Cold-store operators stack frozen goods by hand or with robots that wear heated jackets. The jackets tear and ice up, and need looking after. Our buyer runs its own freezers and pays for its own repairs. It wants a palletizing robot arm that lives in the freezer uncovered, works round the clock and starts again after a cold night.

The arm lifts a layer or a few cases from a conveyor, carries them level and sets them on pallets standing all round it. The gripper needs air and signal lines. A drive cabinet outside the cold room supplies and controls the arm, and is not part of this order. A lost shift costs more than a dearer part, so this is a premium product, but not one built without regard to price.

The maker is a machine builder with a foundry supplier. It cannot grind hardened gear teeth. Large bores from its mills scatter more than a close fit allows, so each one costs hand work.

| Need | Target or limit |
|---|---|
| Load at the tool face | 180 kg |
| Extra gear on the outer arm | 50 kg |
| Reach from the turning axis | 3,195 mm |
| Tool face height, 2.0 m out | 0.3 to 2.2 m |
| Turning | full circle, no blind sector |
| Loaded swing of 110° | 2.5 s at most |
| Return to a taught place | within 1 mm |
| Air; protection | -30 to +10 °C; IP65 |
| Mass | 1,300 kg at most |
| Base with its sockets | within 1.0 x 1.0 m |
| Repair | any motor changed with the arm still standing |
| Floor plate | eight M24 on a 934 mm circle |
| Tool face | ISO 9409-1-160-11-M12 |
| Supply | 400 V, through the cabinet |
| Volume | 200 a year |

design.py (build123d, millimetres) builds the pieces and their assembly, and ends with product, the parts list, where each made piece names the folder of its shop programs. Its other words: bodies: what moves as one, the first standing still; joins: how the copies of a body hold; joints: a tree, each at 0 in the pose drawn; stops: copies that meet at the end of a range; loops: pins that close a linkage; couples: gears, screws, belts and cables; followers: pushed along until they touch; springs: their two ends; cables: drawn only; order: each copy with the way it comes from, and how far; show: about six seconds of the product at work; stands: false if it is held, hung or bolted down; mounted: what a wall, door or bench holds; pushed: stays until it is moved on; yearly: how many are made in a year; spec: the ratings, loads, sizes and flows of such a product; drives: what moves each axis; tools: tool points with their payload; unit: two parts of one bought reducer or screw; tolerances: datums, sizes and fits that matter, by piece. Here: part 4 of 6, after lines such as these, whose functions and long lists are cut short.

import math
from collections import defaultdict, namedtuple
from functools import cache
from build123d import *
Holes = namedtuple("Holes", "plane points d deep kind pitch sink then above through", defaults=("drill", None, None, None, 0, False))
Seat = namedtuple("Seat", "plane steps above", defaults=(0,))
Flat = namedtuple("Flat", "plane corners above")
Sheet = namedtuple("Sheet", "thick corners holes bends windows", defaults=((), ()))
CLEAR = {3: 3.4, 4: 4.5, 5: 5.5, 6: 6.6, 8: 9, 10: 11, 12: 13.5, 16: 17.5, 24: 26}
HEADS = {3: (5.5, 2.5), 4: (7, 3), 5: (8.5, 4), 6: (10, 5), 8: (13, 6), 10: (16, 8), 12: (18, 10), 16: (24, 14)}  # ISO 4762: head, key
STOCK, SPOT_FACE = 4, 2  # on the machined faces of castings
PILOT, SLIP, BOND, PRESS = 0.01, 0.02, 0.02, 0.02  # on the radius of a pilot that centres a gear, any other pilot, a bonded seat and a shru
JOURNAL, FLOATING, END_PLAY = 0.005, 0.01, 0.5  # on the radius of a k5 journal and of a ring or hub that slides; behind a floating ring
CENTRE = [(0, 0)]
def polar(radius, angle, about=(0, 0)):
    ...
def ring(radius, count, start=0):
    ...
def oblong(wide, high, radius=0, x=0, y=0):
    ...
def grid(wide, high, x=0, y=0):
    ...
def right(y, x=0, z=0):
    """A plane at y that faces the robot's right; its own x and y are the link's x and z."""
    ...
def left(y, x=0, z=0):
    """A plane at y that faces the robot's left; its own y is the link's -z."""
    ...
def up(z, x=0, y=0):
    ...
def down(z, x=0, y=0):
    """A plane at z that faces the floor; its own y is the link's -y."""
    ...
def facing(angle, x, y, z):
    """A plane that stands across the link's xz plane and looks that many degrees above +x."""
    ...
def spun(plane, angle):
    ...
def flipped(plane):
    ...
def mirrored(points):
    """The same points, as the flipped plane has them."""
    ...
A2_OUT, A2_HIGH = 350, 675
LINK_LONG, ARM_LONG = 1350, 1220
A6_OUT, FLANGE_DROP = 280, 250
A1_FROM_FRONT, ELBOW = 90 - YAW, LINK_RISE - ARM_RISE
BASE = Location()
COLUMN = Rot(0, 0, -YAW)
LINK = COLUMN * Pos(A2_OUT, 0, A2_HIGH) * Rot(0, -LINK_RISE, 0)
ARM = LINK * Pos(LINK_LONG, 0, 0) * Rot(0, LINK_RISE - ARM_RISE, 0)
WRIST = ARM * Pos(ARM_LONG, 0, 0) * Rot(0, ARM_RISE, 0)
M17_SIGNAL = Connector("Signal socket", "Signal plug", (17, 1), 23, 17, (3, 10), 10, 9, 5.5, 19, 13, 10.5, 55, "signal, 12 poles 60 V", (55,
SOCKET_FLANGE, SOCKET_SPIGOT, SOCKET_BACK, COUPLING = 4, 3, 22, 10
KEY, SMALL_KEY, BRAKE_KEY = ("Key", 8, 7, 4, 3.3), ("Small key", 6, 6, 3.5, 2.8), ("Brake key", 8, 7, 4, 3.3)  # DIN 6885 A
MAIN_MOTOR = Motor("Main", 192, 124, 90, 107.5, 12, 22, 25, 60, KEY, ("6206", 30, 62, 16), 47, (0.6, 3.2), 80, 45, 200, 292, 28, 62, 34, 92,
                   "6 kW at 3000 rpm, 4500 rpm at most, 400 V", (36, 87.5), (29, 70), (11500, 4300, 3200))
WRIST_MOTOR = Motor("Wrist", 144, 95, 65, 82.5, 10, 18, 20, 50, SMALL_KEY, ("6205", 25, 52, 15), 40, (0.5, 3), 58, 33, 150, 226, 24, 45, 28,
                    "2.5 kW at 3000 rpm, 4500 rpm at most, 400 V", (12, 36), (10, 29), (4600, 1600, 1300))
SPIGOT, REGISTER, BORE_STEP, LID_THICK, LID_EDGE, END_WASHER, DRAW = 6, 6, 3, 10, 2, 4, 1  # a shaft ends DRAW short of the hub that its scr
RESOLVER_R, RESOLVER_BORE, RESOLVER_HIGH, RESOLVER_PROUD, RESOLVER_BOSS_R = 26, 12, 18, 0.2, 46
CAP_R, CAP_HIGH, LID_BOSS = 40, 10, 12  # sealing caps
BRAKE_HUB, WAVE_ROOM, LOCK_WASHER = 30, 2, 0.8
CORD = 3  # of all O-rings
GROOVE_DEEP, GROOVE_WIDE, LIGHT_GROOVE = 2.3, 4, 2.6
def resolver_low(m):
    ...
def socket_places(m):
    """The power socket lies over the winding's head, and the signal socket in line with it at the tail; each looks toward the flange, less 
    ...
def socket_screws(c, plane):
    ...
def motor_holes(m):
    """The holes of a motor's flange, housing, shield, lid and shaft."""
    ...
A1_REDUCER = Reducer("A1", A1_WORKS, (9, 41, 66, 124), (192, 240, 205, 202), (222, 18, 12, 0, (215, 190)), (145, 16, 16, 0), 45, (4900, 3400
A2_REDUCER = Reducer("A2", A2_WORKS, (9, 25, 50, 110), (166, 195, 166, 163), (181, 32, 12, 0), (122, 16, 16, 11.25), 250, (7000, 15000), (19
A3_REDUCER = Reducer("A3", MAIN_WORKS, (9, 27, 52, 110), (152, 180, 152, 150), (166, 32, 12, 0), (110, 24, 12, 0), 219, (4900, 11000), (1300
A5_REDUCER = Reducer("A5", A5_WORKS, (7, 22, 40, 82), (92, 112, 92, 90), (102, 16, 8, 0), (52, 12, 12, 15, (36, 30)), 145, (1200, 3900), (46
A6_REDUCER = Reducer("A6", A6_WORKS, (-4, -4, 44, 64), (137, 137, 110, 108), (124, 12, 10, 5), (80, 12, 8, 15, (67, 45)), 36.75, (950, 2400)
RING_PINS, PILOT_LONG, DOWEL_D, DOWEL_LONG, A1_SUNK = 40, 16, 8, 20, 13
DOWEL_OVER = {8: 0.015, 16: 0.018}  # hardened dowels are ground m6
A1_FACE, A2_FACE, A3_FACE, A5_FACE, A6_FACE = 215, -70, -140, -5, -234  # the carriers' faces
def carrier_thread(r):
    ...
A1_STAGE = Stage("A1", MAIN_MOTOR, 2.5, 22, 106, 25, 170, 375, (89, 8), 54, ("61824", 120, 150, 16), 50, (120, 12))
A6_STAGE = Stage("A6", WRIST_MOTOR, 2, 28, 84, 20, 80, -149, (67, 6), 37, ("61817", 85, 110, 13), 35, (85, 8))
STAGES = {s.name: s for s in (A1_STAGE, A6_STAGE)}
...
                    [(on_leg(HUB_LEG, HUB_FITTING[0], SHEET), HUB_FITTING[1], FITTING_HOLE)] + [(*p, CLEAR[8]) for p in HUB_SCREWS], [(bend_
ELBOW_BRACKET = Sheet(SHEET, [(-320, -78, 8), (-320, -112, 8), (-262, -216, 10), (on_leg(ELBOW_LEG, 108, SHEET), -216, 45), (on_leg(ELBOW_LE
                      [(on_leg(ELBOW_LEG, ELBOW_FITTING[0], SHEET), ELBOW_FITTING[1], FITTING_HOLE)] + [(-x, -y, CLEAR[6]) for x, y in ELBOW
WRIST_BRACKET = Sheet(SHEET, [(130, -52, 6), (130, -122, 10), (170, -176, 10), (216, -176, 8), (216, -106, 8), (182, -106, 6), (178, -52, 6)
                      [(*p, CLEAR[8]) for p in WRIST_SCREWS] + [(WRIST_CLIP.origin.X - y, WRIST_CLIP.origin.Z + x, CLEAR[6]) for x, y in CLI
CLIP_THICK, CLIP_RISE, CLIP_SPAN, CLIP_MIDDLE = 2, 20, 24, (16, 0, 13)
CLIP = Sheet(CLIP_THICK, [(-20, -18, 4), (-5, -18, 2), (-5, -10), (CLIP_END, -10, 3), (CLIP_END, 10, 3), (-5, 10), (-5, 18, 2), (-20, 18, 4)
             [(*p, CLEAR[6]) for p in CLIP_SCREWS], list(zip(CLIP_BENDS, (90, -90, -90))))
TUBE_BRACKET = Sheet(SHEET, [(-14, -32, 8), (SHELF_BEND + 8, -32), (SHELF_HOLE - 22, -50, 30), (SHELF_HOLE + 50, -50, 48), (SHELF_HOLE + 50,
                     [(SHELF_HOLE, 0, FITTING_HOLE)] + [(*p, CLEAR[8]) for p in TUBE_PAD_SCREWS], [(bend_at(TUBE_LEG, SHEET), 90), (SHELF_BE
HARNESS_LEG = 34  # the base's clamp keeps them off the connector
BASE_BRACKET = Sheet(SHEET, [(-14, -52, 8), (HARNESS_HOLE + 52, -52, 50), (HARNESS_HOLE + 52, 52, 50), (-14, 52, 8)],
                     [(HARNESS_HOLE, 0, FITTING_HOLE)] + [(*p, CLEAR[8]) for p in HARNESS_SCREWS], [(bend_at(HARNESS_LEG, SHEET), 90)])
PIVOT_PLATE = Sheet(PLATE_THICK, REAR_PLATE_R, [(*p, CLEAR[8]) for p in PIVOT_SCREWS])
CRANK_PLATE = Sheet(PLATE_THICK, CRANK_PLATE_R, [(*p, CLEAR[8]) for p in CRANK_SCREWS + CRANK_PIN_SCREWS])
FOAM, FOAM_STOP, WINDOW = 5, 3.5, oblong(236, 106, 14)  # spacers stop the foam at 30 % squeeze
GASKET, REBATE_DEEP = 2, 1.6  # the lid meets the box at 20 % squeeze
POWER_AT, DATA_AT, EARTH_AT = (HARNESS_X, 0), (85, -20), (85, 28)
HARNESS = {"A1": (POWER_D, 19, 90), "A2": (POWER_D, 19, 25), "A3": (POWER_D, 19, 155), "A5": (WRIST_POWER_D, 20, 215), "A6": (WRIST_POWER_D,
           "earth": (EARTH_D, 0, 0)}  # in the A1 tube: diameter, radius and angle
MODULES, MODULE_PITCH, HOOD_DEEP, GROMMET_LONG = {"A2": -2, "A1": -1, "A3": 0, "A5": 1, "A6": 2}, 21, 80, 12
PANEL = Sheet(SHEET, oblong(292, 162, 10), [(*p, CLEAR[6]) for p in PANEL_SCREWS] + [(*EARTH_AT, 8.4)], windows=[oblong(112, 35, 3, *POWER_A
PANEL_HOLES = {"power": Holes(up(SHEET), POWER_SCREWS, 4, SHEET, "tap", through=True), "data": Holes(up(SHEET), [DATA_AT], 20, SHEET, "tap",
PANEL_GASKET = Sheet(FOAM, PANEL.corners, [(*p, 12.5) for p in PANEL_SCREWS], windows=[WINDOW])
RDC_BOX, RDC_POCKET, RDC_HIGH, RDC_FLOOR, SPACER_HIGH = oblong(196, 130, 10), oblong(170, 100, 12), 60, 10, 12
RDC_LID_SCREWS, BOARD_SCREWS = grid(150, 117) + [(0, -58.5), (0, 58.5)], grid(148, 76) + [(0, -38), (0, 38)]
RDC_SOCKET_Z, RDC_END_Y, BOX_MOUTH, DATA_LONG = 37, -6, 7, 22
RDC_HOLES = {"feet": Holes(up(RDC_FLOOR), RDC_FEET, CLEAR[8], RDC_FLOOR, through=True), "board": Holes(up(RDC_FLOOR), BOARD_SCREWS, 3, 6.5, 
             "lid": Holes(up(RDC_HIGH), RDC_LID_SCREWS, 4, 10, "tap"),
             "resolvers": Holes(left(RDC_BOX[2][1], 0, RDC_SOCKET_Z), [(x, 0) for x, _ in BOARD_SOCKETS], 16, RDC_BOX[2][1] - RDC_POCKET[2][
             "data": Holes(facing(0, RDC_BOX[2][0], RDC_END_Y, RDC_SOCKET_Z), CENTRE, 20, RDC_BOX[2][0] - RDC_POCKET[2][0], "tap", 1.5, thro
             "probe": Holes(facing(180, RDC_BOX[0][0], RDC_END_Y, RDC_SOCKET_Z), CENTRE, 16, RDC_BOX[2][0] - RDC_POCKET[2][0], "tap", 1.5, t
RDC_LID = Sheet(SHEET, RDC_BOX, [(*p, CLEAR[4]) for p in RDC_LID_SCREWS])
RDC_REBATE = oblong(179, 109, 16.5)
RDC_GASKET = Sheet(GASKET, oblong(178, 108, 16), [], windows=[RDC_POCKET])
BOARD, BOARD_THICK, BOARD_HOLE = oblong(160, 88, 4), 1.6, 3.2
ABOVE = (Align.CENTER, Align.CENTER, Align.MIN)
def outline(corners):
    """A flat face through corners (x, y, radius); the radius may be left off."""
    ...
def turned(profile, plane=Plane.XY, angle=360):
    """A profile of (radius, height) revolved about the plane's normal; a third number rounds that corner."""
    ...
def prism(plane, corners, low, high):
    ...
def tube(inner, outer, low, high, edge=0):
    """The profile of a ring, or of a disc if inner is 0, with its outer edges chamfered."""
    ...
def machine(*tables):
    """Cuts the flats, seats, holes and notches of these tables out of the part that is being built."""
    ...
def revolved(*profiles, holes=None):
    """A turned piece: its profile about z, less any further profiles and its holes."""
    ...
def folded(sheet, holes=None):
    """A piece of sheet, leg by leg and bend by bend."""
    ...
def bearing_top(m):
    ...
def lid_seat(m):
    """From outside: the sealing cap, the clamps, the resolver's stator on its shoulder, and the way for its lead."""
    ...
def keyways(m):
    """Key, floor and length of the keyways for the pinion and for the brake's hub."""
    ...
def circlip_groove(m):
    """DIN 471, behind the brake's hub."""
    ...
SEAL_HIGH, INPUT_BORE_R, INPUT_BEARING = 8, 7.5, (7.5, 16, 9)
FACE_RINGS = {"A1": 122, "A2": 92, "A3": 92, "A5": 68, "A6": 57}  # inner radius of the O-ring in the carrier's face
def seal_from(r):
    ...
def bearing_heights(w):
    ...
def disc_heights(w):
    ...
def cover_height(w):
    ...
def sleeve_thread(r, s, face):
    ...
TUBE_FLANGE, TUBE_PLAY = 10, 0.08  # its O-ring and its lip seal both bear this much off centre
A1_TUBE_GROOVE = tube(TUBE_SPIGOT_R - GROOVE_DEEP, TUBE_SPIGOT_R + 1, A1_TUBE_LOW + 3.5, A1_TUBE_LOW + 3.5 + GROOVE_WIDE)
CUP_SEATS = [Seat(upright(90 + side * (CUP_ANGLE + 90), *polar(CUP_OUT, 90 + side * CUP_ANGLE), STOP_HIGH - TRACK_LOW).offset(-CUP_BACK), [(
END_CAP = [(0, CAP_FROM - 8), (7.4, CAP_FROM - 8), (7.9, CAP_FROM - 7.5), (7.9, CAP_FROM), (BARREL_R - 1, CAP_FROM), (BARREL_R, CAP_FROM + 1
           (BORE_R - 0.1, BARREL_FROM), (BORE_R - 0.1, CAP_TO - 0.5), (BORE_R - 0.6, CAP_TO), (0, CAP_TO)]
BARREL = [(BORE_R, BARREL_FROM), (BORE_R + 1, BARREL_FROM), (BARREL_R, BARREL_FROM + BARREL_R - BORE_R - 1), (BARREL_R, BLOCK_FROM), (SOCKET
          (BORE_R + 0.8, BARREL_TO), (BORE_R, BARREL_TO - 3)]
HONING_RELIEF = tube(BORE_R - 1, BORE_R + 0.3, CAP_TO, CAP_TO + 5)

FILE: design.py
GLAND_STOP = BARREL_TO - BLOCK_TO  # its sleeve keeps the piston in the barrel while the cylinder is off its pins
GLAND = [(ROD_R + 0.6, GLAND_STOP), (ROD_R + 6.5, GLAND_STOP), (ROD_R + 7, GLAND_STOP + 0.5), (ROD_R + 7, -GLAND_DEEP + 0.5), (BORE_R - 0.8, -GLAND_DEEP + 0.5), (BORE_R - SLIP, -GLAND_DEEP + 2), (BORE_R - SLIP, 0), (GLAND_R, 0), (GLAND_R, GLAND_FLANGE - 1), (GLAND_R - 1, GLAND_FLANGE),
         (GLAND_NOSE_R, GLAND_FLANGE), (GLAND_NOSE_R, GLAND_NOSE - 1), (GLAND_NOSE_R - 1, GLAND_NOSE), (ROD_R + 0.6, GLAND_NOSE), (ROD_R + METAL_GAP, GLAND_NOSE - 1), (ROD_R + METAL_GAP, GLAND_STOP + 1)]
GLAND_GROOVES = [tube(BORE_R - GROOVE_DEEP, BORE_R + 1, -11, -11 + GROOVE_WIDE), tube(ROD_R - 1, ROD_R + 4, 1, 8), tube(ROD_R - 1, ROD_R + 2.5, 15, 15 + GROOVE_WIDE)]  # O-ring, rod seal, wiping ring
GLAND_GUIDES = [tube(ROD_R - 1, ROD_R + GUIDE_PLAY + GUIDE_BAND[0], z, z + GUIDE_BAND[1]) for z in (GLAND_STOP + 4, -GUIDE_BAND[1] - 3)]
GLAND_HOLES = {"screws": Holes(up(GLAND_FLANGE), BLOCK_HOLES["gland"].points, CLEAR[8], GLAND_FLANGE, through=True)}
ROD_SHOULDER, ROD_TIP, GROUND_R, FLATS_AT = ROD_FROM + PISTON_LONG, ROD_THREAD - ROD_EYE_NECK, ROD_R - CHROME, -ROD_EYE_NECK - FLATS_BACK - FLATS_LONG / 2
# An O-ring in the rod's relief seals the piston's thread. The piston's mouth is a cone, its edges polished round, that eases the greased ring in (ISO 3601-2);
# a collar on the rod keeps the ring past the cone
RELIEF_R, COLLAR_R, LEAD_IN, LEAD_ANGLE = 8.8, 11, 2.5, 20
COLLAR_FROM, RING_SEAT_R = ROD_SHOULDER - LEAD_IN, RELIEF_R + GROOVE_DEEP
RELIEF_FROM = COLLAR_FROM - GROOVE_WIDE
ROD = [(0, ROD_FROM + 1), (RELIEF_R, ROD_FROM + 1), (10, ROD_FROM + 2.2), (10, COLLAR_FROM), (COLLAR_R, COLLAR_FROM), (COLLAR_R, ROD_SHOULDER), (ROD_R - 0.3, ROD_SHOULDER), (GROUND_R, ROD_SHOULDER + 1),
       (GROUND_R, -ROD_EYE_NECK - 1), (ROD_R - 0.3, -ROD_EYE_NECK), (12, -ROD_EYE_NECK), (12, ROD_TIP - 1.5), (10.5, ROD_TIP), (0, ROD_TIP)]
ROD_RELIEFS = [tube(RELIEF_R, 10.5, RELIEF_FROM, COLLAR_FROM), tube(10.5, 12.5, -ROD_EYE_NECK, 4 - ROD_EYE_NECK)]
FLAT_PLANES = [facing(angle, side * ROD_FLATS / 2, 0, FLATS_AT) for angle, side in ((0, 1), (180, -1))]
PISTON = tube(0, BORE_R - METAL_GAP, ROD_FROM, ROD_SHOULDER, 0.5)
PISTON_GUIDES = [tube(BORE_R - GUIDE_PLAY - GUIDE_BAND[0], BORE_R + 1, z, z + GUIDE_BAND[1]) for z in (ROD_FROM + 2.5, ROD_SHOULDER - 2.5 - GUIDE_BAND[1])]

PISTON_GROOVE = tube(BORE_R - 5, BORE_R + 1, ROD_FROM + 9, ROD_FROM + 17)
PISTON_MOUTH = [(0, RELIEF_FROM), (RING_SEAT_R, RELIEF_FROM), (RING_SEAT_R, COLLAR_FROM), (RING_SEAT_R + LEAD_IN * math.tan(math.radians(LEAD_ANGLE)), ROD_SHOULDER), (0, ROD_SHOULDER)]
PISTON_HOLES = {"rod": Holes(up(ROD_SHOULDER), CENTRE, 20, PISTON_LONG, "tap", 1.5, through=True), "spanner": Holes(down(ROD_FROM), ring(17, 2), 6, 10)}
PIN_R = EYE_BEARING[1] / 2 - 0.015
PIVOT_PIN = [(0, -PIN_HEAD), (27, -PIN_HEAD), (28, 1 - PIN_HEAD), (28, 0), (PIN_R, 0), (PIN_R, PIVOT_PIN_LONG - 1), (PIN_R - 1, PIVOT_PIN_LONG), (0, PIVOT_PIN_LONG)]
CRANK_SHOULDER, CRANK_TIP = CRANK_FLOOR - BALANCER_Y + EYE_BEARING[3] / 2, CRANK_FLOOR - CRANK_PIN_END
CRANK_PIN = [(0, CRANK_TIP), (PIN_R - 1, CRANK_TIP), (PIN_R, CRANK_TIP + 1), (PIN_R, CRANK_SHOULDER), (CRANK_PIN_D / 2 - 0.6, CRANK_SHOULDER), (CRANK_PIN_D / 2 - 0.015, CRANK_SHOULDER + 0.6),
             (CRANK_PIN_D / 2 - 0.015, -0.6), (CRANK_PIN_D / 2 - 0.6, 0), (0, 0)]
SPACER = tube(EYE_BEARING[1] / 2 + 0.1, 23, 0, CRANK_INNER - BALANCER_Y - EYE_BEARING[3] / 2 - END_PLAY, 0.5)
BELLOWS_FROM, CUFF, SKIRT = BLOCK_TO + 0.5, 8, 18  # its skirt grips the gland's flange, and covers the screws
BELLOWS_LONG = BALANCER_LONG + FLATS_AT - FLATS_LONG / 2 - 1 - BELLOWS_FROM
BELLOWS_HOLES = {"vent": Holes(facing(180, -GLAND_R - 2, 0, 13), CENTRE, 5, 3, above=1, through=True)}  # it breathes and drains through the skirt's underside
CAP_HOLES = {"breather": Holes(facing(0, BARREL_R - 1, 0, (CAP_FROM + BARREL_FROM) / 2), CENTRE, 10, 10, "tap", 1, then=(5, BARREL_R - 2), above=1), "vent": Holes(up(CAP_TO), CENTRE, 6, 20)}


def block_corners():
    return BLOCK_HALF + mirrored(BLOCK_HALF[::-1])


def eye(corners, holes):
    with BuildPart() as piece:
        with BuildSketch():
            add(outline(corners))
        extrude(amount=EYE_WIDE / 2, both=True)
        machine(EYE_RECESSES, {"bearing": EYE_SEAT}, holes)
    return piece.part


def make_rear_eye():
    return eye(REAR_EYE, REAR_EYE_HOLES)


def make_rod_eye():
    return eye(ROD_EYE, ROD_EYE_HOLES)


def make_cylinder_cap():
    return revolved(END_CAP, holes=CAP_HOLES)


def make_cylinder_barrel():
    return revolved(BARREL, HONING_RELIEF)


def make_cylinder_head():
    """One gallery joins the rod side of the piston to both accumulators, the gauge, the valves and the bursting disc."""
    with BuildPart() as head:
        with BuildSketch(Plane.XZ):
            add(outline(block_corners()))
        extrude(amount=BLOCK_WIDE / 2, both=True)
        machine(BLOCK_SEATS, BLOCK_HOLES)
    return head.part


def make_cylinder_gland():
    return revolved(GLAND, *GLAND_GROOVES, *GLAND_GUIDES, holes=GLAND_HOLES)


def make_piston_rod():
    return revolved(ROD, *ROD_RELIEFS, holes={k: Flat(plane, oblong(2 * ROD_R, FLATS_LONG), ROD_R) for k, plane in enumerate(FLAT_PLANES)})


def make_piston():
    return revolved(PISTON, PISTON_MOUTH, PISTON_GROOVE, *PISTON_GUIDES, holes=PISTON_HOLES)


def make_guide_ring(inner):
    """It is split, and springs into its groove."""
    thick, wide = GUIDE_BAND
    with BuildPart() as guide:
        add(turned(tube(inner, inner + thick, 0, wide)))
        with Locations((inner, 0, 0)):
            Box(4 * thick, 1.5, wide, align=ABOVE, mode=Mode.SUBTRACT)
    return guide.part


def make_pivot_pin():
    return revolved(PIVOT_PIN, holes=PIVOT_PIN_HOLES)


def make_crank_pin():
    return revolved(CRANK_PIN, holes=CRANK_PIN_HOLES)


def make_crank_spacer():
    return revolved(SPACER)


def make_pivot_plate():
    return folded(PIVOT_PLATE)


def make_crank_plate():
    return folded(CRANK_PLATE)


def make_accumulator():
    """Its oil side is open to the port; the nitrogen lies beyond the diaphragm."""
    return revolved([(4, -12), (9, -12), (9, 0), (19, 0), (19, 9), (62, 20, 44), (63.5, 76), (64.5, 78), (63.5, 80), (62.5, 132, 22), (42, 140), (42, 150, 3), (14, 152), (14, 158, 2), (0, 158),
                     (0, 78), (56.5, 76), (55, 27, 37), (4, 16)])


def make_gauge():
    return revolved([(2, -10), (6, -10), (6, 0), (9, 0), (9, 10), (31, 10, 3), (31, 28), (34, 29), (34, 35, 2), (29, 35), (29, 30), (0, 30), (0, 5), (2, 5)])


def make_gauge_dial():
    with BuildPart() as dial:
        add(turned(tube(1, 29, 30, 32)))
        with Locations((0, 0, 32)), PolarLocations(24, 11, -45, 270, endpoint=True):
            Box(5, 0.8, 0.8, mode=Mode.SUBTRACT)
    return dial.part


def make_gauge_needle():
    with BuildPart() as needle:
        with BuildSketch(Plane.XY.offset(32)):
            Circle(2.5)
            Polygon(polar(23, 220), polar(9, 30), polar(9, 50), align=None)
        extrude(amount=1.5)
        add(turned(tube(0, 1, 30, 32)))
    return needle.part


def make_valve():
    """A screwed test coupling, M10 x 1."""
    with BuildPart() as valve:
        add(turned([(0, -8), (5, -8), (5, 0), (7, 0), (7, 18), (0, 18)]))
        with BuildSketch():
            RegularPolygon(8.5, 6, major_radius=False)
        extrude(amount=8)
    return valve.part


def make_bursting_disc():
    """A screwed holder, M10 x 1; beyond the disc it is open toward the floor."""
    with BuildPart() as holder:
        add(turned([(2.5, -8), (5, -8), (5, 0), (7, 0), (7, 12), (3, 12), (3, 5), (0, 5), (0, 4), (2.5, 4)]))
        add(make_nut(10, 17, 8))
    return holder.part


def make_breather_cap():
    return revolved([(7, 17), (8.5, 17), (8.5, 27, 3), (0, 27), (0, 22), (7, 22)])


def make_breather():
    """It lets the piston's dry side breathe, through a sintered filter."""
    with BuildPart() as breather:
        add(turned([(2, -8), (5, -8), (5, 0), (7, 0), (7, 22), (0, 22), (0, 17), (2, 17)]))
        add(make_nut(10, 17, 7))
        with Locations((0, 0, 14)):
            Cylinder(1.5, 20, rotation=(90, 0, 0), mode=Mode.SUBTRACT)
    return breather.part


def make_u_cup(inner, outer, high):
    """A pressure seal: its back lies at z = 0, and its two lips are spread by the oil."""
    lip, middle = 0.1 * (outer - inner), (inner + outer) / 2
    return revolved([(inner + 0.1, 0), (outer - 0.1, 0), (outer + lip, high - 1), (outer - 0.8, high), (middle, 0.55 * high), (inner + 0.8, high), (inner - lip, high - 1)])


def make_valve_cap():
    return revolved([(7, 10), (8.5, 10), (8.5, 27, 3), (0, 27), (0, 18), (7, 18)])


def make_grease_nipple():
    return revolved([(0, -5), (3, -5), (3, 0), (3.8, 0), (3.8, 4), (2.2, 5), (2.2, 8), (3.2, 9.5), (2, 12), (0, 12)])


def make_bellows():
    folds, wall, root, crest = 6, 1.2, 19, 46
    pitch = (BELLOWS_LONG - SKIRT - CUFF - 4) / folds
    ridge = [p for k in range(folds) for p in ((crest, SKIRT + 2 + pitch * (k + 0.5)), (root if k else GLAND_NOSE_R + 4, SKIRT + 2 + pitch * (k + 1)))]
    inner = [(r - 3 * wall, z) for r, z in ridge[:-1]]
    return revolved([(GLAND_R - 0.2, 0), (GLAND_R + 2, 0), (GLAND_R + 2, SKIRT + wall, 1), (crest - 6, SKIRT + 2), *ridge, (ROD_R + 2, BELLOWS_LONG - CUFF), (ROD_R + 2, BELLOWS_LONG), (ROD_R, BELLOWS_LONG),
                     (ROD_R, BELLOWS_LONG - CUFF - wall), (root - wall, ridge[-1][1] - wall), *inner[::-1], (crest - 9, SKIRT + 1), (GLAND_R - 0.2, SKIRT)], holes=BELLOWS_HOLES)


def make_band(radius):
    return revolved(tube(radius - 0.2, radius + 0.6, 0, 6))


# ================================================================ brackets, boxes and panels
def make_loop_bracket():
    return folded(LOOP_BRACKET)


def make_guide_bracket():
    return folded(GUIDE_BRACKET)


def make_hub_bracket():
    return folded(HUB_BRACKET)


def make_elbow_bracket():
    return folded(ELBOW_BRACKET)


def make_wrist_bracket():
    return folded(WRIST_BRACKET)


def make_tube_bracket():
    return folded(TUBE_BRACKET)


def make_base_bracket():
    return folded(BASE_BRACKET)


def make_cable_clip():
    return folded(CLIP)


GUIDE_SEAT = Seat(up(GUIDE_THICK, 0, GUIDE_HIGH), [(GUIDE_BORE / 2, GUIDE_THICK, 2)])


def make_conduit_guide():
    """The conduit slides through it as the link arm swings."""
    with BuildPart() as guide:
        with BuildSketch():
            add(outline(GUIDE_RING))
        extrude(amount=GUIDE_THICK)
        machine({"bore": GUIDE_SEAT}, GUIDE_HOLES)
    return guide.part


def make_connector_panel():
    return folded(PANEL, PANEL_HOLES)


def make_panel_gasket():
    return folded(PANEL_GASKET)


def make_resolver_box():
    with BuildPart() as box:
        with BuildSketch():
            add(outline(RDC_BOX))
        extrude(amount=RDC_HIGH)
        with BuildSketch(Plane.XY.offset(RDC_FLOOR)):
            add(outline(RDC_POCKET))
        extrude(amount=RDC_HIGH, mode=Mode.SUBTRACT)
        with BuildSketch(Plane.XY.offset(RDC_HIGH)):
            add(outline(RDC_REBATE))
        extrude(amount=-REBATE_DEEP, mode=Mode.SUBTRACT)
        machine(RDC_HOLES)
    return box.part


def make_resolver_box_lid():
    return folded(RDC_LID)


def make_resolver_box_gasket():
    return folded(RDC_GASKET)


def make_resolver_board():
    return folded(Sheet(BOARD_THICK, BOARD, [(*p, BOARD_HOLE) for p in BOARD_SCREWS]))


# ================================================================ standard parts
def make_screw(d, long):
    head, key = HEADS[d]
    tip = min(0.12 * d, 0.6)
    with BuildPart() as screw:
        add(turned([(0, -long), (d / 2 - tip, -long), (d / 2, tip - long), (d / 2, 0), (head / 2, 0), (head / 2, 0.9 * d), (head / 2 - 0.1 * d, d), (0, d)]))
        with BuildSketch(Plane.XY.offset(d)):
            RegularPolygon(key / 2, 6, major_radius=False)
        extrude(amount=-0.55 * d, mode=Mode.SUBTRACT)
    return screw.part


WASHERS = {6: (6.4, 12, 1.6), 8: (8.4, 16, 1.6), 10: (10.5, 20, 2), 12: (13, 24, 2.5)}  # ISO 7089


def make_washer(bore, outer, thick):
    return revolved(tube(bore / 2, outer / 2, 0, thick))


def make_nut(d, across, high, sides=6):
    with BuildPart() as nut:
        with BuildSketch():
            RegularPolygon(across / 2, sides, major_radius=False)
            Circle(d / 2, mode=Mode.SUBTRACT)
        extrude(amount=high)
    return nut.part


def make_hard_dowel(d, long):
    return revolved(tube(0, (d + DOWEL_OVER[d]) / 2, 0, long, 0.1 * d))


def make_pull_dowel():
    """Its tapped end takes a puller."""
    return revolved(tube(0, (DOWEL_D + DOWEL_OVER[DOWEL_D]) / 2, 0, DOWEL_LONG, 0.8), tube(0, 2.5, DOWEL_LONG - 8, DOWEL_LONG + 1))


def make_o_ring(bore):
    with BuildPart() as o_ring:
        Torus((bore + CORD) / 2, CORD / 2)
    return o_ring.part


def make_lip_seal(shaft_r, bore_r, high):
    """Its back lies at z = 0, its lip toward the oil."""
    lip = shaft_r - 0.6
    return revolved([(shaft_r + 1, 0), (bore_r + 0.1, 0), (bore_r + 0.1, high), (bore_r - 2, high), (bore_r - 2, 2.5), (shaft_r + 2.5, 2.5), (shaft_r + 2.5, high - 1), (lip, high - 1), (lip, high - 3)])


def raceway(size, play=0):
    """Where a bearing's two rings meet: the rolling elements lie in the inner ring's groove, and hold the rings together."""
    _, d, outer, wide = size
    land, floor = (d + 0.32 * (outer - d)) / 2 + play, (d + 0.18 * (outer - d)) / 2 + play
    return [(land, 0.3 * wide + play), (floor, 0.3 * wide + play), (floor, 0.7 * wide - play), (land, 0.7 * wide - play)]


def make_inner_ring(size):
    (_, d, _, wide), race = size, raceway(size)
    return revolved([(d / 2, 0), (race[0][0], 0), *race, (race[0][0], wide), (d / 2, wide)])


def make_outer_ring(size, shorter=0, grooves=()):
    (_, _, outer, wide), race = size, raceway(size, 0.03)
    return revolved(tube(race[0][0], outer / 2, shorter, wide - shorter, 0.3) + race[::-1], *grooves)


def make_eye_outer_ring():
    _, _, outer, wide = EYE_BEARING
    return make_outer_ring(EYE_BEARING, 0.5, [tube(SNAP_RING[0] / 2, outer, z, z + SNAP_SLOT) for z in ((wide - EYE_LAND) / 2 - SNAP_SLOT, (wide + EYE_LAND) / 2)])


def make_snap_ring():
    groove, outside, thick = SNAP_RING
    with BuildPart() as snap_ring:
        with BuildSketch():
            Circle(outside / 2)
            Circle(groove / 2, mode=Mode.SUBTRACT)
            with Locations((outside / 2, 0)):
                Rectangle(14, 5, mode=Mode.SUBTRACT)
        extrude(amount=thick)
    return snap_ring.part


def make_plug(d, long):
    with BuildPart() as plug:
        add(turned(tube(0, d / 2, -long, 0, 0.5)))
        with BuildSketch():
            RegularPolygon(d / 4, 6, major_radius=False)
        extrude(amount=-long / 2, mode=Mode.SUBTRACT)
    return plug.part


def make_sealing_cap():
    return revolved([(0, 0), (CORE_HOLE_R + 0.8, 0), (CORE_HOLE_R + 0.8, -CAP_HIGH), (CORE_HOLE_R - 3, -CAP_HIGH), (CORE_HOLE_R - 3, -3), (0, -3)])


def make_hose_nipple():
    """Its taper thread seals by itself, and its hexagon stays clear of the casting."""
    with BuildPart() as nipple:
        add(turned([(4, -10), (9, -10), (9, NIPPLE_PROUD + 10), (8, NIPPLE_PROUD + 10), (8, NIPPLE_LONG), (4, NIPPLE_LONG)]))
        add(Pos(0, 0, NIPPLE_PROUD) * make_nut(16, 24, 9))
    return nipple.part


def make_tube_grommet():
    """It keeps the twisting cables off the edge of the A1 tube."""
    return revolved([(TUBE_BORE_R - 2.5, -10), (TUBE_BORE_R + 0.3, -10), (TUBE_BORE_R + 0.3, 0), (A1_STAGE.tube_r + 1, 0), (A1_STAGE.tube_r + 1, 4, 2), (TUBE_BORE_R - 2.5, 4, 3.5)])


def make_buffer():
    return revolved([(0, -15), (5, -15), (5, 0), (BUFFER_R, 0), (BUFFER_R, BUFFER_HIGH, 4), (0, BUFFER_HIGH)])


def make_conduit_fitting():
    bore = CONDUIT_D / 2 + 1
    return revolved([(bore, -14), (FITTING_D / 2, -14), (FITTING_D / 2, 0), (FITTING_R, 0), (FITTING_R, 10), (FITTING_R - 4, 12), (FITTING_R - 4, 20), (FITTING_R - 2, 21), (FITTING_R - 3, FITTING_LONG, 3), (bore, FITTING_LONG)])


def make_cable_insert():
    """A slit rubber insert with a hole for each cable; the fitting squeezes it."""
    return revolved(tube(0, CONDUIT_D / 2 + 1.3, 4, FITTING_LONG - 2), holes={name: Holes(up(FITTING_LONG), [polar(radius, angle)], d, FITTING_LONG) for name, (d, radius, angle) in HARNESS.items()})


def make_box_socket(capped=False):
    """A straight receptacle that is screwed into the box's wall; its pigtail's plug passes the tapped hole."""
    radius = M17_SIGNAL.thread[0] / 2
    with BuildPart() as socket:
        add(turned([(0, -10), (8, -10), (8, 0), (radius, 0), (radius, BOX_MOUTH + COUPLING), (0, BOX_MOUTH + COUPLING)]))
        add(make_nut(10, 20, BOX_MOUTH - 2))
        if capped:
            add(turned(tube(0, radius + 1.5, BOX_MOUTH, BOX_MOUTH + COUPLING + 4, 1)))
    return socket.part


def make_board_spacer():
    with BuildPart() as spacer:
        add(make_nut(3, 5.5, SPACER_HIGH))
        add(turned(tube(0, 1.5, -5, SPACER_HIGH - 7)))
    return spacer.part

def make_power_socket():
    """A heavy-duty bulkhead connector, size 24B, keyed by its insert; a closed hood covers its terminals, and five rubber grommets in its floor seal and grip the cables."""
    with BuildPart() as socket:
        add([prism(Plane.XY, oblong(140, 43, 4), 0, 5), prism(Plane.XY, oblong(118, 43, 6), 5, 29), prism(Plane.XY, oblong(108, 32, 3), -HOOD_DEEP, 0)])
        add(prism(Plane.XY, oblong(108, 34, 3), 16, 29), mode=Mode.SUBTRACT)
        machine({name: Holes(down(-HOOD_DEEP), [(MODULE_PITCH * k, 0)], HARNESS[name][0], GROMMET_LONG) for name, k in MODULES.items()})
        machine({"screws": Holes(up(5), grid(130, 32), CLEAR[4], 5, through=True)})
        with Locations((0, 0, 16)), GridLocations(12, 14, 8, 2):
            Cylinder(1.8, 10, align=ABOVE)
    return socket.part


def make_data_socket():
    return revolved([(0, -12), (10, -12), (10, 0), (14, 0), (14, 5), (11.5, 5), (11.5, DATA_LONG), (9.5, DATA_LONG), (9.5, 10), (0, 10)])


# ================================================================ putting it together
# Each call of fit places copies, gives them to a body and adds a step to the order of assembly.
# Screws in the links and reducers are of grade 10.9 and tightened to 70 % of yield; all threads that turn or shake, the rod's two among them, get locking adhesive,
# and so do the dowels in through holes.
# A5: twelve M12 of 55 kN bear through hardened washers (300 HV) with 180 MPa on the cast aluminium, and hold 3.4 kNm on the oily face (friction 0.1).
# The motors' screws bear on aluminium flanges: grade 8.8, tightened to 25 kN (M12) and 18 kN (M10).
PLACES, BODIES, JOINS, SCREW_SIZES, ORING_SIZES = defaultdict(list), defaultdict(list, base=[]), [], {}, {}


def put(name, body, *places):
    for place in places:
        PLACES[name].append(place)
        BODIES[body].append(f"{name}-{len(PLACES[name])}")
    return BODIES[body][-len(places):]


def point(place, *at):
    return [round(v, 4) for v in (place * Pos(*at)).position]


def way(place, *along):
    return [round(v, 6) for v in (place * Pos(*along)).position - place.position]


def step(steps, copies, place, travel):
    """The copies come in along the place's z: from above if travel is positive, else from below."""
    steps.append({"put": copies, "from": way(place, 0, 0, math.copysign(1, travel)), "travel": abs(travel)})


def fit(steps, name, body, places, travel, onto=None, join="press"):
    places = places if isinstance(places, list) else [places]
    copies = put(name, body, *places)
    step(steps, copies, places[0], travel)
    JOINS.extend([copy, onto, join] for copy in copies if onto)
    return copies[0]


def group(steps, name, inner, place, travel):
    steps.append({"group": name, "steps": inner})
    step(steps, ["@" + name], place, travel)


def spots(frame, holes, high=0, points=None):
    return [frame * holes.plane.location * Pos(x, y, high) for x, y in points or holes.points]


def screws(steps, body, frame, holes, grip, long, washer=False, points=None, name="Screw"):
    """Cap screws into tapped holes, through a part that is grip thick."""
    if washer:
        fit(steps, f"Washer M{holes.d}", body, spots(frame, holes, grip, points), 5)
        grip += WASHERS[holes.d][2]
    SCREW_SIZES[f"{name} M{holes.d}x{long}"] = holes.d, long
    return fit(steps, f"{name} M{holes.d}x{long}", body, spots(frame, holes, grip, points), long + 2)


def o_ring(steps, body, place, inner_r, travel):
    bore = round(2 * inner_r, 1)
    ORING_SIZES[f"O-ring {bore:g}"] = bore
    return fit(steps, f"O-ring {bore:g}", body, place, travel)


def bearing(steps, name, place, travel, inner, outer):
    """inner, outer: the body of that ring, and the copy that it is pressed on or in."""
    rings = put(name + " inner ring", inner[0], place) + put(name + " outer ring", outer[0], place)
    step(steps, rings, place, travel)
    JOINS.extend([ring_copy, seat, "press"] for ring_copy, (_, seat) in zip(rings, (inner, outer)) if seat)
    return rings


def dowel(steps, body, frame, holes, seat):
    fit(steps, "Dowel", body, spots(frame, holes, -DOWEL_LONG / 2), DOWEL_LONG, seat)


def plugs(steps, body, frame, *sets):
    for holes in sets:
        fit(steps, "Oil plug", body, spots(frame, holes, -0.5), 25)


MOTORS = {}


def motor(steps, axis, m, body, frame, seat_holes, turns=(0, 0)):
    """Builds a motor with its pinion on the bench, then screws it to its link. Flange and lid go on with face sealant. turns: of the two sockets."""
    rotor, holes, bench, wide = axis + " rotor", motor_holes(m), [], m.bearing[3]
    at, part = (lambda z: frame * Pos(0, 0, z)), (lambda name: f"{m.name} motor {name}")
    flange, shaft = fit(bench, part("flange"), body, frame, 10), put(part("shaft"), rotor, frame)[0]
    o_ring(bench, body, at(bearing_top(m) - wide / 2), m.bearing[2] / 2 - 0.5, 20)
    bearing(bench, "Bearing " + m.bearing[0], at(bearing_top(m) - wide), 30, (rotor, shaft), (body, None))
    fit(bench, part("bore clip"), body, at(bearing_top(m)), 10)
    step(bench, [shaft], frame, 100)
    fit(bench, part("seal"), body, at(2) * Rot(180, 0, 0), 70, flange)
    magnets = fit(bench, part("rotor"), rotor, frame, m.long, shaft, "glue")
    housing = fit(bench, part("housing"), body, frame, m.long)
    stator = fit(bench, part("stator"), body, frame, m.long, housing, "glue")
    bearing(bench, "Bearing " + m.bearing[0], at(m.shield), 110, (rotor, shaft), (body, None))
    fit(bench, part("wave washer"), body, at(m.shield + wide), 110)
    shield = []
    fit(shield, part("shield"), body, frame, 10, housing)
    o_ring(shield, body, at(m.shield + wide / 2), m.bearing[2] / 2 - 0.5, -15)
    group(bench, axis + " shield", shield, frame, 110)
    fit(bench, "Pull dowel", body, spots(frame, holes["dowel"], -DOWEL_LONG), DOWEL_LONG + 2, housing)  # it takes the brake's torque
    (_, pinion_key, _), (_, brake_key, _) = keyways(m)
    bench.append({"put": put("Brake key", rotor, frame * brake_key.location), "path": [way(frame, BRAKE_KEY[3] + 0.2, 0, 0), way(frame, 0, 0, 100)]})
    brake = put(part("brake"), body, frame) + put(part("brake disc"), rotor, frame)
    step(bench, brake, frame, 100)
    fit(bench, part("circlip"), rotor, at(circlip_groove(m)[0][1]), 60)
    screws(bench, body, frame, holes["brake"], m.brake_high, 45 if m is MAIN_MOTOR else 35)
    lid = fit(bench, part("lid"), body, frame, 30)
    screws(bench, body, frame, holes["ties"], m.long + LID_THICK - m.flange, m.long - m.flange + LID_THICK + 2 * m.tie - 2, name="Tie screw")
    # The resolver goes in from outside; its stator is turned to the winding's phase and clamped. Both halves come off again for a change of brake.
    step(bench, put("Resolver stator", body, at(resolver_low(m))) + put("Resolver rotor", rotor, at(resolver_low(m))), frame, 35)
    fit(bench, "Resolver screw", rotor, spots(frame, holes["tail"], DRAW), 25)
    fit(bench, "Resolver screw", body, spots(frame, holes["clamps"], RESOLVER_PROUD), 25)
    fit(bench, "Sealing cap", body, frame * lid_seat(m).plane.location, 15, lid)
    sockets = [(c, frame * spun(plane, turn).location) for (c, plane), turn in zip(socket_places(m), turns)]
    for c, place in sockets:
        fit(bench, c.socket, body, place, 10)
        screws(bench, body, place, socket_screws(c, up(0)), SOCKET_FLANGE, c.screw[1])
    fit(bench, m.key[0], rotor, frame * pinion_key.location, 10)
    gear = fit(bench, axis + (" pinion" if axis in STAGES else " input gear"), rotor, frame, -m.end_out, shaft)
    if axis in STAGES:
        fit(bench, "End washer", rotor, spots(frame, holes["end"], DRAW), 5)
    fit(bench, "Lock washer", rotor, spots(frame, holes["end"], DRAW + END_WASHER), 110)
    screws(bench, rotor, frame, holes["end"], DRAW + END_WASHER + LOCK_WASHER, 20)
    o_ring(bench, body, at(-GROOVE_DEEP + CORD / 2 - 0.35), m.spigot_r, -180)
    group(steps, axis + " motor", bench, frame, 190)
    screws(steps, body, frame, Holes(up(0), seat_holes.points, m.bolt, 0), m.flange, 40 if m is MAIN_MOTOR else 35)
    mouths = [(c, place * facing(0, c.mouth, 0, c.high).location) for c, place in sockets]
    for c, mouth in mouths:
        steps.append({"put": put(c.plug, body, mouth), "path": [way(mouth, 0, 0, COUPLING + 2), way(frame, 200, 0, 0)]})
    MOTORS[axis] = {"size": m, "body": body, "frame": frame, "stator": stator, "rotor": magnets, "gear": gear, "plugs": mouths}


REDUCERS = {}


def reducer(steps, r, case, carrier, face=0):
    """A reducer as it is bought, with its O-rings; a hollow one gets its centre gear and that gear's floating bearing. case, carrier: (body, frame)."""
    w, stage, (body, frame) = r.works, STAGES.get(r.name), carrier
    at = lambda z: frame * Pos(0, 0, z)
    unit = put(r.name + " reducer case", *case) + put(r.name + " reducer carrier", *carrier)
    unit += put(w.name + " reducer bearing", body, *map(at, bearing_heights(w))) + put(w.name + " reducer disc", body, *map(at, disc_heights(w)))
    unit += put(w.name + " reducer crankshaft", body, *[frame * Pos(*p) for p in ring(w.crank[0], 3)])
    unit += put(w.name + " reducer seal", case[0], case[1] * Pos(0, 0, seal_from(r)))
    REDUCERS[r.name] = {"case": unit[0], "carrier": unit[1], "crank": unit[-2], "frame": frame}
    if r is A2_REDUCER:
        unit += put("A2 reducer input bearing", case[0], case[1] * Pos(0, 0, cover_height(w) - 2 - INPUT_BEARING[2]))
    if stage:
        toward = math.degrees(math.atan2(*(lambda v: (v.Y, v.X))(Plane(A1_MOTOR.location if r is A1_REDUCER else A6_MOTOR.location).to_local_coords(Vector(0 if r is A1_REDUCER else A6_OUT, 0, 0)))))
        turn = case[1] * Rot(0, 0, stage.angle + (0.5 - round(toward * stage.pinion / 360, 3) % 1) * 360 / stage.wheel)
        unit += put(r.name + " reducer input sleeve", r.name + " gear", turn)
    step(steps, unit, frame, 10)
    if stage:
        bench = []  # the bearing is pressed on while the gear lies on the anvil, so that no force goes through the reducer
        REDUCERS[r.name].update(sleeve=unit[-1], wheel=fit(bench, r.name + " centre gear", r.name + " gear", turn * Pos(0, 0, stage.low - face), 10))
        bearing(bench, "Bearing " + stage.bearing[0], case[1] * Pos(0, 0, stage_ceiling(stage) - face), 30, (r.name + " gear", REDUCERS[r.name]["wheel"]), (case[0], None))
        group(steps, r.name + " centre gear", bench, frame, 10)
        screws(steps, r.name + " gear", turn, sleeve_thread(r, stage, face), stage.wide - stage.screws[1] - 1, 30 if r is A1_REDUCER else 20)
    o_ring(steps, case[0], case[1] * Pos(0, 0, r.case[2] + 5 + GROOVE_WIDE / 2), r.radii[2] - GROOVE_DEEP, 100)
    o_ring(steps, body, at(GROOVE_DEEP - CORD / 2), FACE_RINGS[r.name] + 0.5, -10)


def fitting(steps, body, place):
    """A conduit fitting in a bracket; z = 0 is the sheet's face on the conduit's side."""
    fit(steps, "Conduit fitting", body, place, 20)
    fit(steps, "Conduit fitting nut", body, place * Pos(0, 0, -SHEET - 8), -12)


def leg(outside, high, y):
    """The outer face of a bracket's bent leg."""
    return facing(0, outside, y, high).location


def clip(steps, body, frame, long):
    fit(steps, "Cable clip", body, frame, 40)
    screws(steps, body, frame, Holes(up(0), CLIP_SCREWS, 6, 0), CLIP_THICK, long, True, name="Bright screw")


ORDER = []

# ---- base, with its panel and the A1 cable tube
fit(ORDER, "Base", "base", BASE, 10)
# The harness is clamped here, and again on the column. Between the two it lies free in a loop under the deck, and rises through the tube.
HARNESS_AT, bench = BASE * HARNESS_PAD.location, []
BASE_CLAMP = Plane((HARNESS_X, HARNESS_PAD_Y - HARNESS_LEG, PANEL_Z), (-1, 0, 0), (0, -1, 0)).location
fit(bench, "Base bracket", "base", HARNESS_AT, 10)
fitting(bench, "base", BASE_CLAMP)
fit(bench, "Cable insert", "base", BASE_CLAMP * Rot(0, 0, -A1_FROM_FRONT), 35, "Conduit fitting-1")
group(ORDER, "base bracket", bench, HARNESS_AT, 180)
screws(ORDER, "base", BASE, BASE_HOLES["harness"], SHEET, 20, True, name="Bright screw")
NIPPLES = [spots(BASE, BASE_HOLES["drain"])[0], flipped(BASE_HOLES["outlet"].plane).offset(BASE_HOLES["outlet"].deep).location]
fit(ORDER, "Hose nipple", "base", NIPPLES[0], 190)
ORDER.append({"put": put("Hose nipple", "base", NIPPLES[1]), "path": [[30, 0, 0], [0, 0, 45], [0, 100, 0]]})  # through the panel's window
PANEL_AT = BASE * PANEL_FACE.offset(FOAM_STOP).location
fit(ORDER, "Panel gasket", "base", PANEL_FACE.location, 10)
fit(ORDER, "Panel spacer", "base", spots(BASE, BASE_HOLES["panel"]), 10)
bench = []
fit(bench, "Connector panel", "base", PANEL_AT, 10)
fit(bench, "Motor connector", "base", PANEL_AT * Pos(*POWER_AT, SHEET), HOOD_DEEP + 5)
screws(bench, "base", PANEL_AT, PANEL_HOLES["power"], 5, 10)
fit(bench, "Data socket", "base", spots(PANEL_AT, PANEL_HOLES["data"]), 16)
screws(bench, "base", PANEL_AT, Holes(down(SHEET), mirrored([EARTH_AT]), 8, 0), SHEET, 20, name="Bright screw")  # the earth stud
fit(bench, "Washer M8", "base", PANEL_AT * Pos(*EARTH_AT, SHEET), 20)
fit(bench, "Nut M8", "base", PANEL_AT * Pos(*EARTH_AT, SHEET + WASHERS[8][2]), 20)
group(ORDER, "panel", bench, PANEL_AT, HOOD_DEEP + 5)
screws(ORDER, "base", BASE, BASE_HOLES["panel"], FOAM_STOP + SHEET, 16, name="Bright screw")
screws(ORDER, "base", BASE, BASE_HOLES["earth"], -SPOT_FACE, 10, True, name="Bright screw")  # on bare metal
screws(ORDER, "base", BASE, BASE_HOLES["recess"], 0, 10, True, name="Bright screw")
plugs(ORDER, "base", BASE, BASE_HOLES["outlet"])
TRACK_AT = Pos(0, 0, TRACK_LOW)
fit(ORDER, "Trailing stop", "trailing stop", TRACK_AT, 20)
fit(ORDER, "Stop track", "base", TRACK_AT, 85)
screws(ORDER, "base", BASE, BASE_HOLES["track"], TRACK_THICK - TRACK_SUNK, 30)
fit(ORDER, "Track dowel", "base", spots(BASE, BASE_HOLES["track dowels"], -TRACK_SLAB), 50, "Base-1")
for seat in CUP_SEATS:
    fit(ORDER, "Crush cup", "trailing stop", TRACK_AT * seat.plane.location, 12, "Trailing stop-1")
bench = []
fit(bench, "A1 cable tube", "base", BASE, 10)
o_ring(bench, "base", Pos(0, 0, A1_TUBE_GROOVE[0][1] + GROOVE_WIDE / 2), A1_TUBE_GROOVE[0][0], -15)
group(ORDER, "cable tube", bench, BASE, 60)
screws(ORDER, "base", BASE, BASE_HOLES["tube"], TUBE_FLANGE, 20)
dowel(ORDER, "base", BASE, BASE_HOLES["carrier dowel"], "Base-1")

# ---- column on the A1 reducer
turret, bench = [], []
fit(turret, "Column", "column", COLUMN, 10)
dowel(turret, "column", COLUMN, COLUMN_HOLES["case dowel"], "Column-1")
fit(turret, "Shear sleeve", "column", spots(COLUMN, COLUMN_HOLES["sleeves"], -SLEEVE[2] / 2), 20, "Column-1")
reducer(bench, A1_REDUCER, ("column", COLUMN * Pos(0, 0, A1_FACE)), ("base", BASE * Pos(0, 0, A1_FACE)), A1_FACE)
group(turret, "A1 reducer", bench, COLUMN, -150)
A1_GRIP = A1_REDUCER.case[2] - A1_REDUCER.case[1]
screws(turret, "column", COLUMN, COLUMN_HOLES["case"], A1_GRIP - A1_SUNK, 35)
fit(turret, "Stop piece", "column", COLUMN, -60)
screws(turret, "column", COLUMN, COLUMN_HOLES["sleeves"], RING_LOW - STOP_LOW, 65, name="Painted screw")
fit(turret, "Stop dowel", "column", spots(COLUMN, STOP_HOLES["dowels"], -STOP_WEB), -30, "Stop piece-1")
for place in (STOP_HOLES["buffers"].plane, flipped(STOP_HOLES["buffers"].plane).offset(STOP_LUG)):
    fit(turret, "Painted buffer", "column", COLUMN * place.location, 17)
group(ORDER, "turret", turret, COLUMN, 260)
screws(ORDER, "base", BASE * Pos(0, 0, A1_FACE), carrier_thread(A1_REDUCER), A1_FACE - SEAT_LOW - 3, 65)
fit(ORDER, "A1 tube seal", "column", COLUMN * down(DECK).location, -30, "Column-1")
fit(ORDER, "Tube grommet", "base", Pos(0, 0, TUBE_TOP), 12, "A1 cable tube-1")
plugs(ORDER, "column", COLUMN, COLUMN_HOLES["A1 fill"])
dowel(ORDER, "column", COLUMN, COLUMN_HOLES["carrier dowel"], "Column-1")

# ---- link arm on the A2 reducer
link, bench, A2_AT = [], [], COLUMN * right(A2_FACE, A2_OUT, A2_HIGH).location
fit(link, "Link arm", "link arm", LINK, 10)
dowel(link, "link arm", LINK, LINK_HOLES["case dowel"], "Link arm-1")
reducer(bench, A2_REDUCER, ("link arm", LINK * right(A2_FACE).location), ("column", A2_AT))
group(link, "A2 reducer", bench, A2_AT, -110)
screws(link, "link arm", LINK, LINK_HOLES["case"], A2_REDUCER.case[2] - A2_REDUCER.case[1], 40, name="Painted screw")
plugs(link, "link arm", LINK, LINK_HOLES["A2 fill"], LINK_HOLES["A2 drain"])
dowel(link, "link arm", LINK, LINK_HOLES["carrier dowel"], "Link arm-1")
for stop in A2_SEATS.values():
    fit(link, "Buffer", "link arm", LINK * stop.location, 17)
group(ORDER, "link arm", link, A2_AT, 160)
screws(ORDER, "column", A2_AT, carrier_thread(A2_REDUCER), A2_MOTOR_FACE - A2_FACE - 17, 45)
motor(ORDER, "A1", MAIN_MOTOR, "column", COLUMN * A1_MOTOR.location, COLUMN_HOLES["A1 motor"], (-90, -90))
motor(ORDER, "A2", MAIN_MOTOR, "column", COLUMN * A2_MOTOR.location, COLUMN_HOLES["A2 motor"], (90, 90))

# ---- forearm with the A3 and A5 reducers
arm, A3_AT, A5_AT = [], LINK * left(A3_FACE, LINK_LONG).location, WRIST * right(A5_FACE).location
fit(arm, "Forearm", "forearm", ARM, 10)
for r, case_at, carrier, prefix, long, name in ((A3_REDUCER, ARM * left(A3_FACE).location, ("link arm", A3_AT), "", 50, "Painted screw"),
                                                (A5_REDUCER, ARM * right(A5_FACE, ARM_LONG).location, ("wrist", A5_AT), "A5 ", 35, "Screw")):
    bench = []
    dowel(arm, "forearm", ARM, ARM_HOLES[prefix + "case dowel"], "Forearm-1")
    reducer(bench, r, ("forearm", case_at), carrier)
    group(arm, r.name + " reducer", bench, case_at, -130)
    screws(arm, "forearm", ARM, ARM_HOLES[prefix + "case"], r.case[2] - r.case[1], long, name=name)
for plane in CORE_HOLES:
    fit(arm, "Sealing cap", "forearm", ARM * plane.location, 15, "Forearm-1")
plugs(arm, "forearm", ARM, ARM_HOLES["A3 oil"], ARM_HOLES["A5 fill"], ARM_HOLES["A5 drain"])
for stop in ARM_STOPS:
    fit(arm, "Buffer", "forearm", ARM * stop.location, 17)
screws(arm, "forearm", ARM, ARM_HOLES["shield"], 0, 10, True, SHIELD_SCREWS, "Bright screw")
group(ORDER, "forearm", arm, A3_AT, 80)
screws(ORDER, "link arm", A3_AT, carrier_thread(A3_REDUCER), A3_FACE - ELBOW_PLATE - 2, 45)
motor(ORDER, "A3", MAIN_MOTOR, "forearm", ARM * A3_MOTOR.location, ARM_HOLES["A3 motor"], (-90, 90))

# ---- wrist with the A6 reducer and the tool flange
hand, bench, A6_AT = [], [], WRIST * Pos(A6_OUT, 0, A6_FACE)
fit(hand, "Wrist housing", "wrist", WRIST, 10)
fit(hand, "A6 tube seal", "wrist", WRIST * down(A6_CEILING + A6_STAGE.bearing[3] + RELIEF + A6_STAGE.seal[1], A6_OUT).location, 100, "Wrist housing-1")
dowel(hand, "wrist", WRIST, WRIST_HOLES["case dowel"], "Wrist housing-1")
reducer(bench, A6_REDUCER, ("wrist", A6_AT), ("flange", A6_AT), A6_FACE)
group(hand, "A6 reducer", bench, A6_AT, -100)
screws(hand, "wrist", WRIST, WRIST_HOLES["case"], A6_REDUCER.case[2] - A6_REDUCER.case[1], 70)
bench = []
fit(bench, "Tool flange", "flange", A6_AT, 10)
fit(bench, "A6 cable tube", "flange", A6_AT, 20, "Tool flange-1", "glue")  # retaining compound, which seals it too
dowel(bench, "flange", A6_AT, Holes(up(0), TOOL_DOWEL, DOWEL_D, 0), "Tool flange-1")
group(hand, "tool flange", bench, A6_AT, -165)
screws(hand, "flange", A6_AT, carrier_thread(A6_REDUCER), TOOL_THICK - 9, 20)
plugs(hand, "wrist", WRIST, WRIST_HOLES["A6 drain"], WRIST_HOLES["A6 fill"])
motor(hand, "A6", WRIST_MOTOR, "wrist", WRIST * A6_MOTOR.location, WRIST_HOLES["A6 motor"])
dowel(hand, "wrist", WRIST, WRIST_HOLES["carrier dowel"], "Wrist housing-1")
group(ORDER, "wrist", hand, A5_AT, -220)
screws(ORDER, "wrist", A5_AT, carrier_thread(A5_REDUCER), CHEEK_WEB, 35, True)
motor(ORDER, "A5", WRIST_MOTOR, "wrist", WRIST * A5_MOTOR.location, WRIST_HOLES["A5 motor"])

# ---- counterbalance: welded cylinder, rod, accumulators, then the two pins
ALONG, ACROSS = BALANCER * Plane((0, 0, 0), (0, 0, 1), (1, 0, 0)).location, BALANCER * right(0).location
ROD_AT, GLAND_AT, ROD_EYE_AT = ALONG * Pos(0, 0, BALANCER_LONG), BALANCER * BLOCK_SEATS["gland"].plane.location, ACROSS * Pos(BALANCER_LONG, 0, 0)
cylinder, rod, gland = [], [], []
fit(cylinder, "Cylinder head", "cylinder", BALANCER, 10)
fit(cylinder, "Cylinder barrel", "cylinder", ALONG, -60, "Cylinder head-1", "weld")  # MAG fillet, throat 6
fit(rod, "Piston rod", "rod", ROD_AT, 10)
o_ring(rod, "rod", ROD_AT * Pos(0, 0, RELIEF_FROM + GROOVE_WIDE / 2), RELIEF_R, -30)
fit(rod, "Piston", "rod", ROD_AT, -30)
fit(rod, "Piston seal", "rod", ROD_AT * Pos(0, 0, PISTON_GROOVE[0][1]), -20, "Piston-1")  # stretched into its groove
for groove in PISTON_GUIDES:
    fit(rod, "Piston guide ring", "rod", ROD_AT * Pos(0, 0, groove[0][1]), -30)
fit(cylinder, "Cylinder cap", "cylinder", ALONG, -20, "Cylinder barrel-1", "weld")  # MAG, through the whole wall
cylinder.append({"put": put("Rear eye", "cylinder", ACROSS), "from": way(ALONG, 0, 0, -1), "travel": 15})
JOINS.append(["Rear eye-1", "Cylinder cap-1", "weld"])  # MAG fillets all round, throat 6; then the barrel is honed, and the seats of gland and bearing are bored
group(cylinder, "piston", rod, ALONG, 320)
fit(gland, "Cylinder gland", "cylinder", GLAND_AT, 10)
for groove in GLAND_GUIDES[::-1]:
    fit(gland, "Rod guide ring", "cylinder", GLAND_AT * Pos(0, 0, groove[0][1]), -40)
o_ring(gland, "cylinder", GLAND_AT * Pos(0, 0, GLAND_GROOVES[0][0][1] + GROOVE_WIDE / 2), GLAND_GROOVES[0][0][0], -15)
fit(gland, "Rod seal", "cylinder", GLAND_AT * down(GLAND_GROOVES[1][-1][1]).location, -30)

o_ring(gland, "cylinder", GLAND_AT * Pos(0, 0, GLAND_GROOVES[2][0][1] + GROOVE_WIDE / 2), ROD_R - 0.5, 30)
group(cylinder, "gland", gland, ALONG, 150)
screws(cylinder, "cylinder", BALANCER, BLOCK_HOLES["gland"], GLAND_FLANGE, 22)
BELLOWS_AT = ALONG * Pos(0, 0, BELLOWS_FROM)
bench = []
fit(bench, "Bellows", "cylinder", BELLOWS_AT, 10)
fit(bench, "Large band", "cylinder", BELLOWS_AT * Pos(0, 0, 1), -12, "Bellows-1", "clamp")
fit(bench, "Small band", "rod", BELLOWS_AT * Pos(0, 0, BELLOWS_LONG - 7), 12)
group(cylinder, "bellows", bench, ALONG, 110)
JOINS.append(["Bellows-1", "Cylinder gland-1", "press"])  # its skirt is stretched over the flange
cylinder.append({"put": put("Rod eye", "rod", ROD_EYE_AT), "from": way(ALONG, 0, 0, 1), "travel": 35})
bearing(cylinder, "Eye bearing", ACROSS * Pos(0, 0, -EYE_BEARING[3] / 2), 45, ("column", None), ("cylinder", "Rear eye-1"))
bearing(cylinder, "Eye bearing", ROD_EYE_AT * Pos(0, 0, -EYE_BEARING[3] / 2), 45, ("link arm", None), ("rod", "Rod eye-1"))
for body, place in (("cylinder", ACROSS), ("rod", ROD_EYE_AT)):
    for recess in EYE_RECESSES.values():
        fit(cylinder, "Eye snap ring", body, place * recess.plane.offset((EYE_LAND - EYE_WIDE) / 2).location, 8)
GAUGE_AT = spots(BALANCER, BLOCK_HOLES["gauge"])[0]
step(cylinder, [put(name, "cylinder", GAUGE_AT)[0] for name in ("Gauge", "Gauge dial", "Gauge needle")], GAUGE_AT, 14)
JOINS.extend([["Gauge needle-1", "Gauge dial-1", "press"], ["Gauge dial-1", "Gauge-1", "press"]])
for place in spots(BALANCER, BLOCK_HOLES["bleed"]) + spots(BALANCER, BLOCK_HOLES["charge"]):
    step(cylinder, put("Valve", "cylinder", place) + put("Valve cap", "cylinder", place), place, 12)
BREATHER_AT = spots(ALONG, CAP_HOLES["breather"], 1)[0]
step(cylinder, put("Breather", "cylinder", BREATHER_AT) + put("Breather cap", "cylinder", BREATHER_AT), BREATHER_AT, 12)
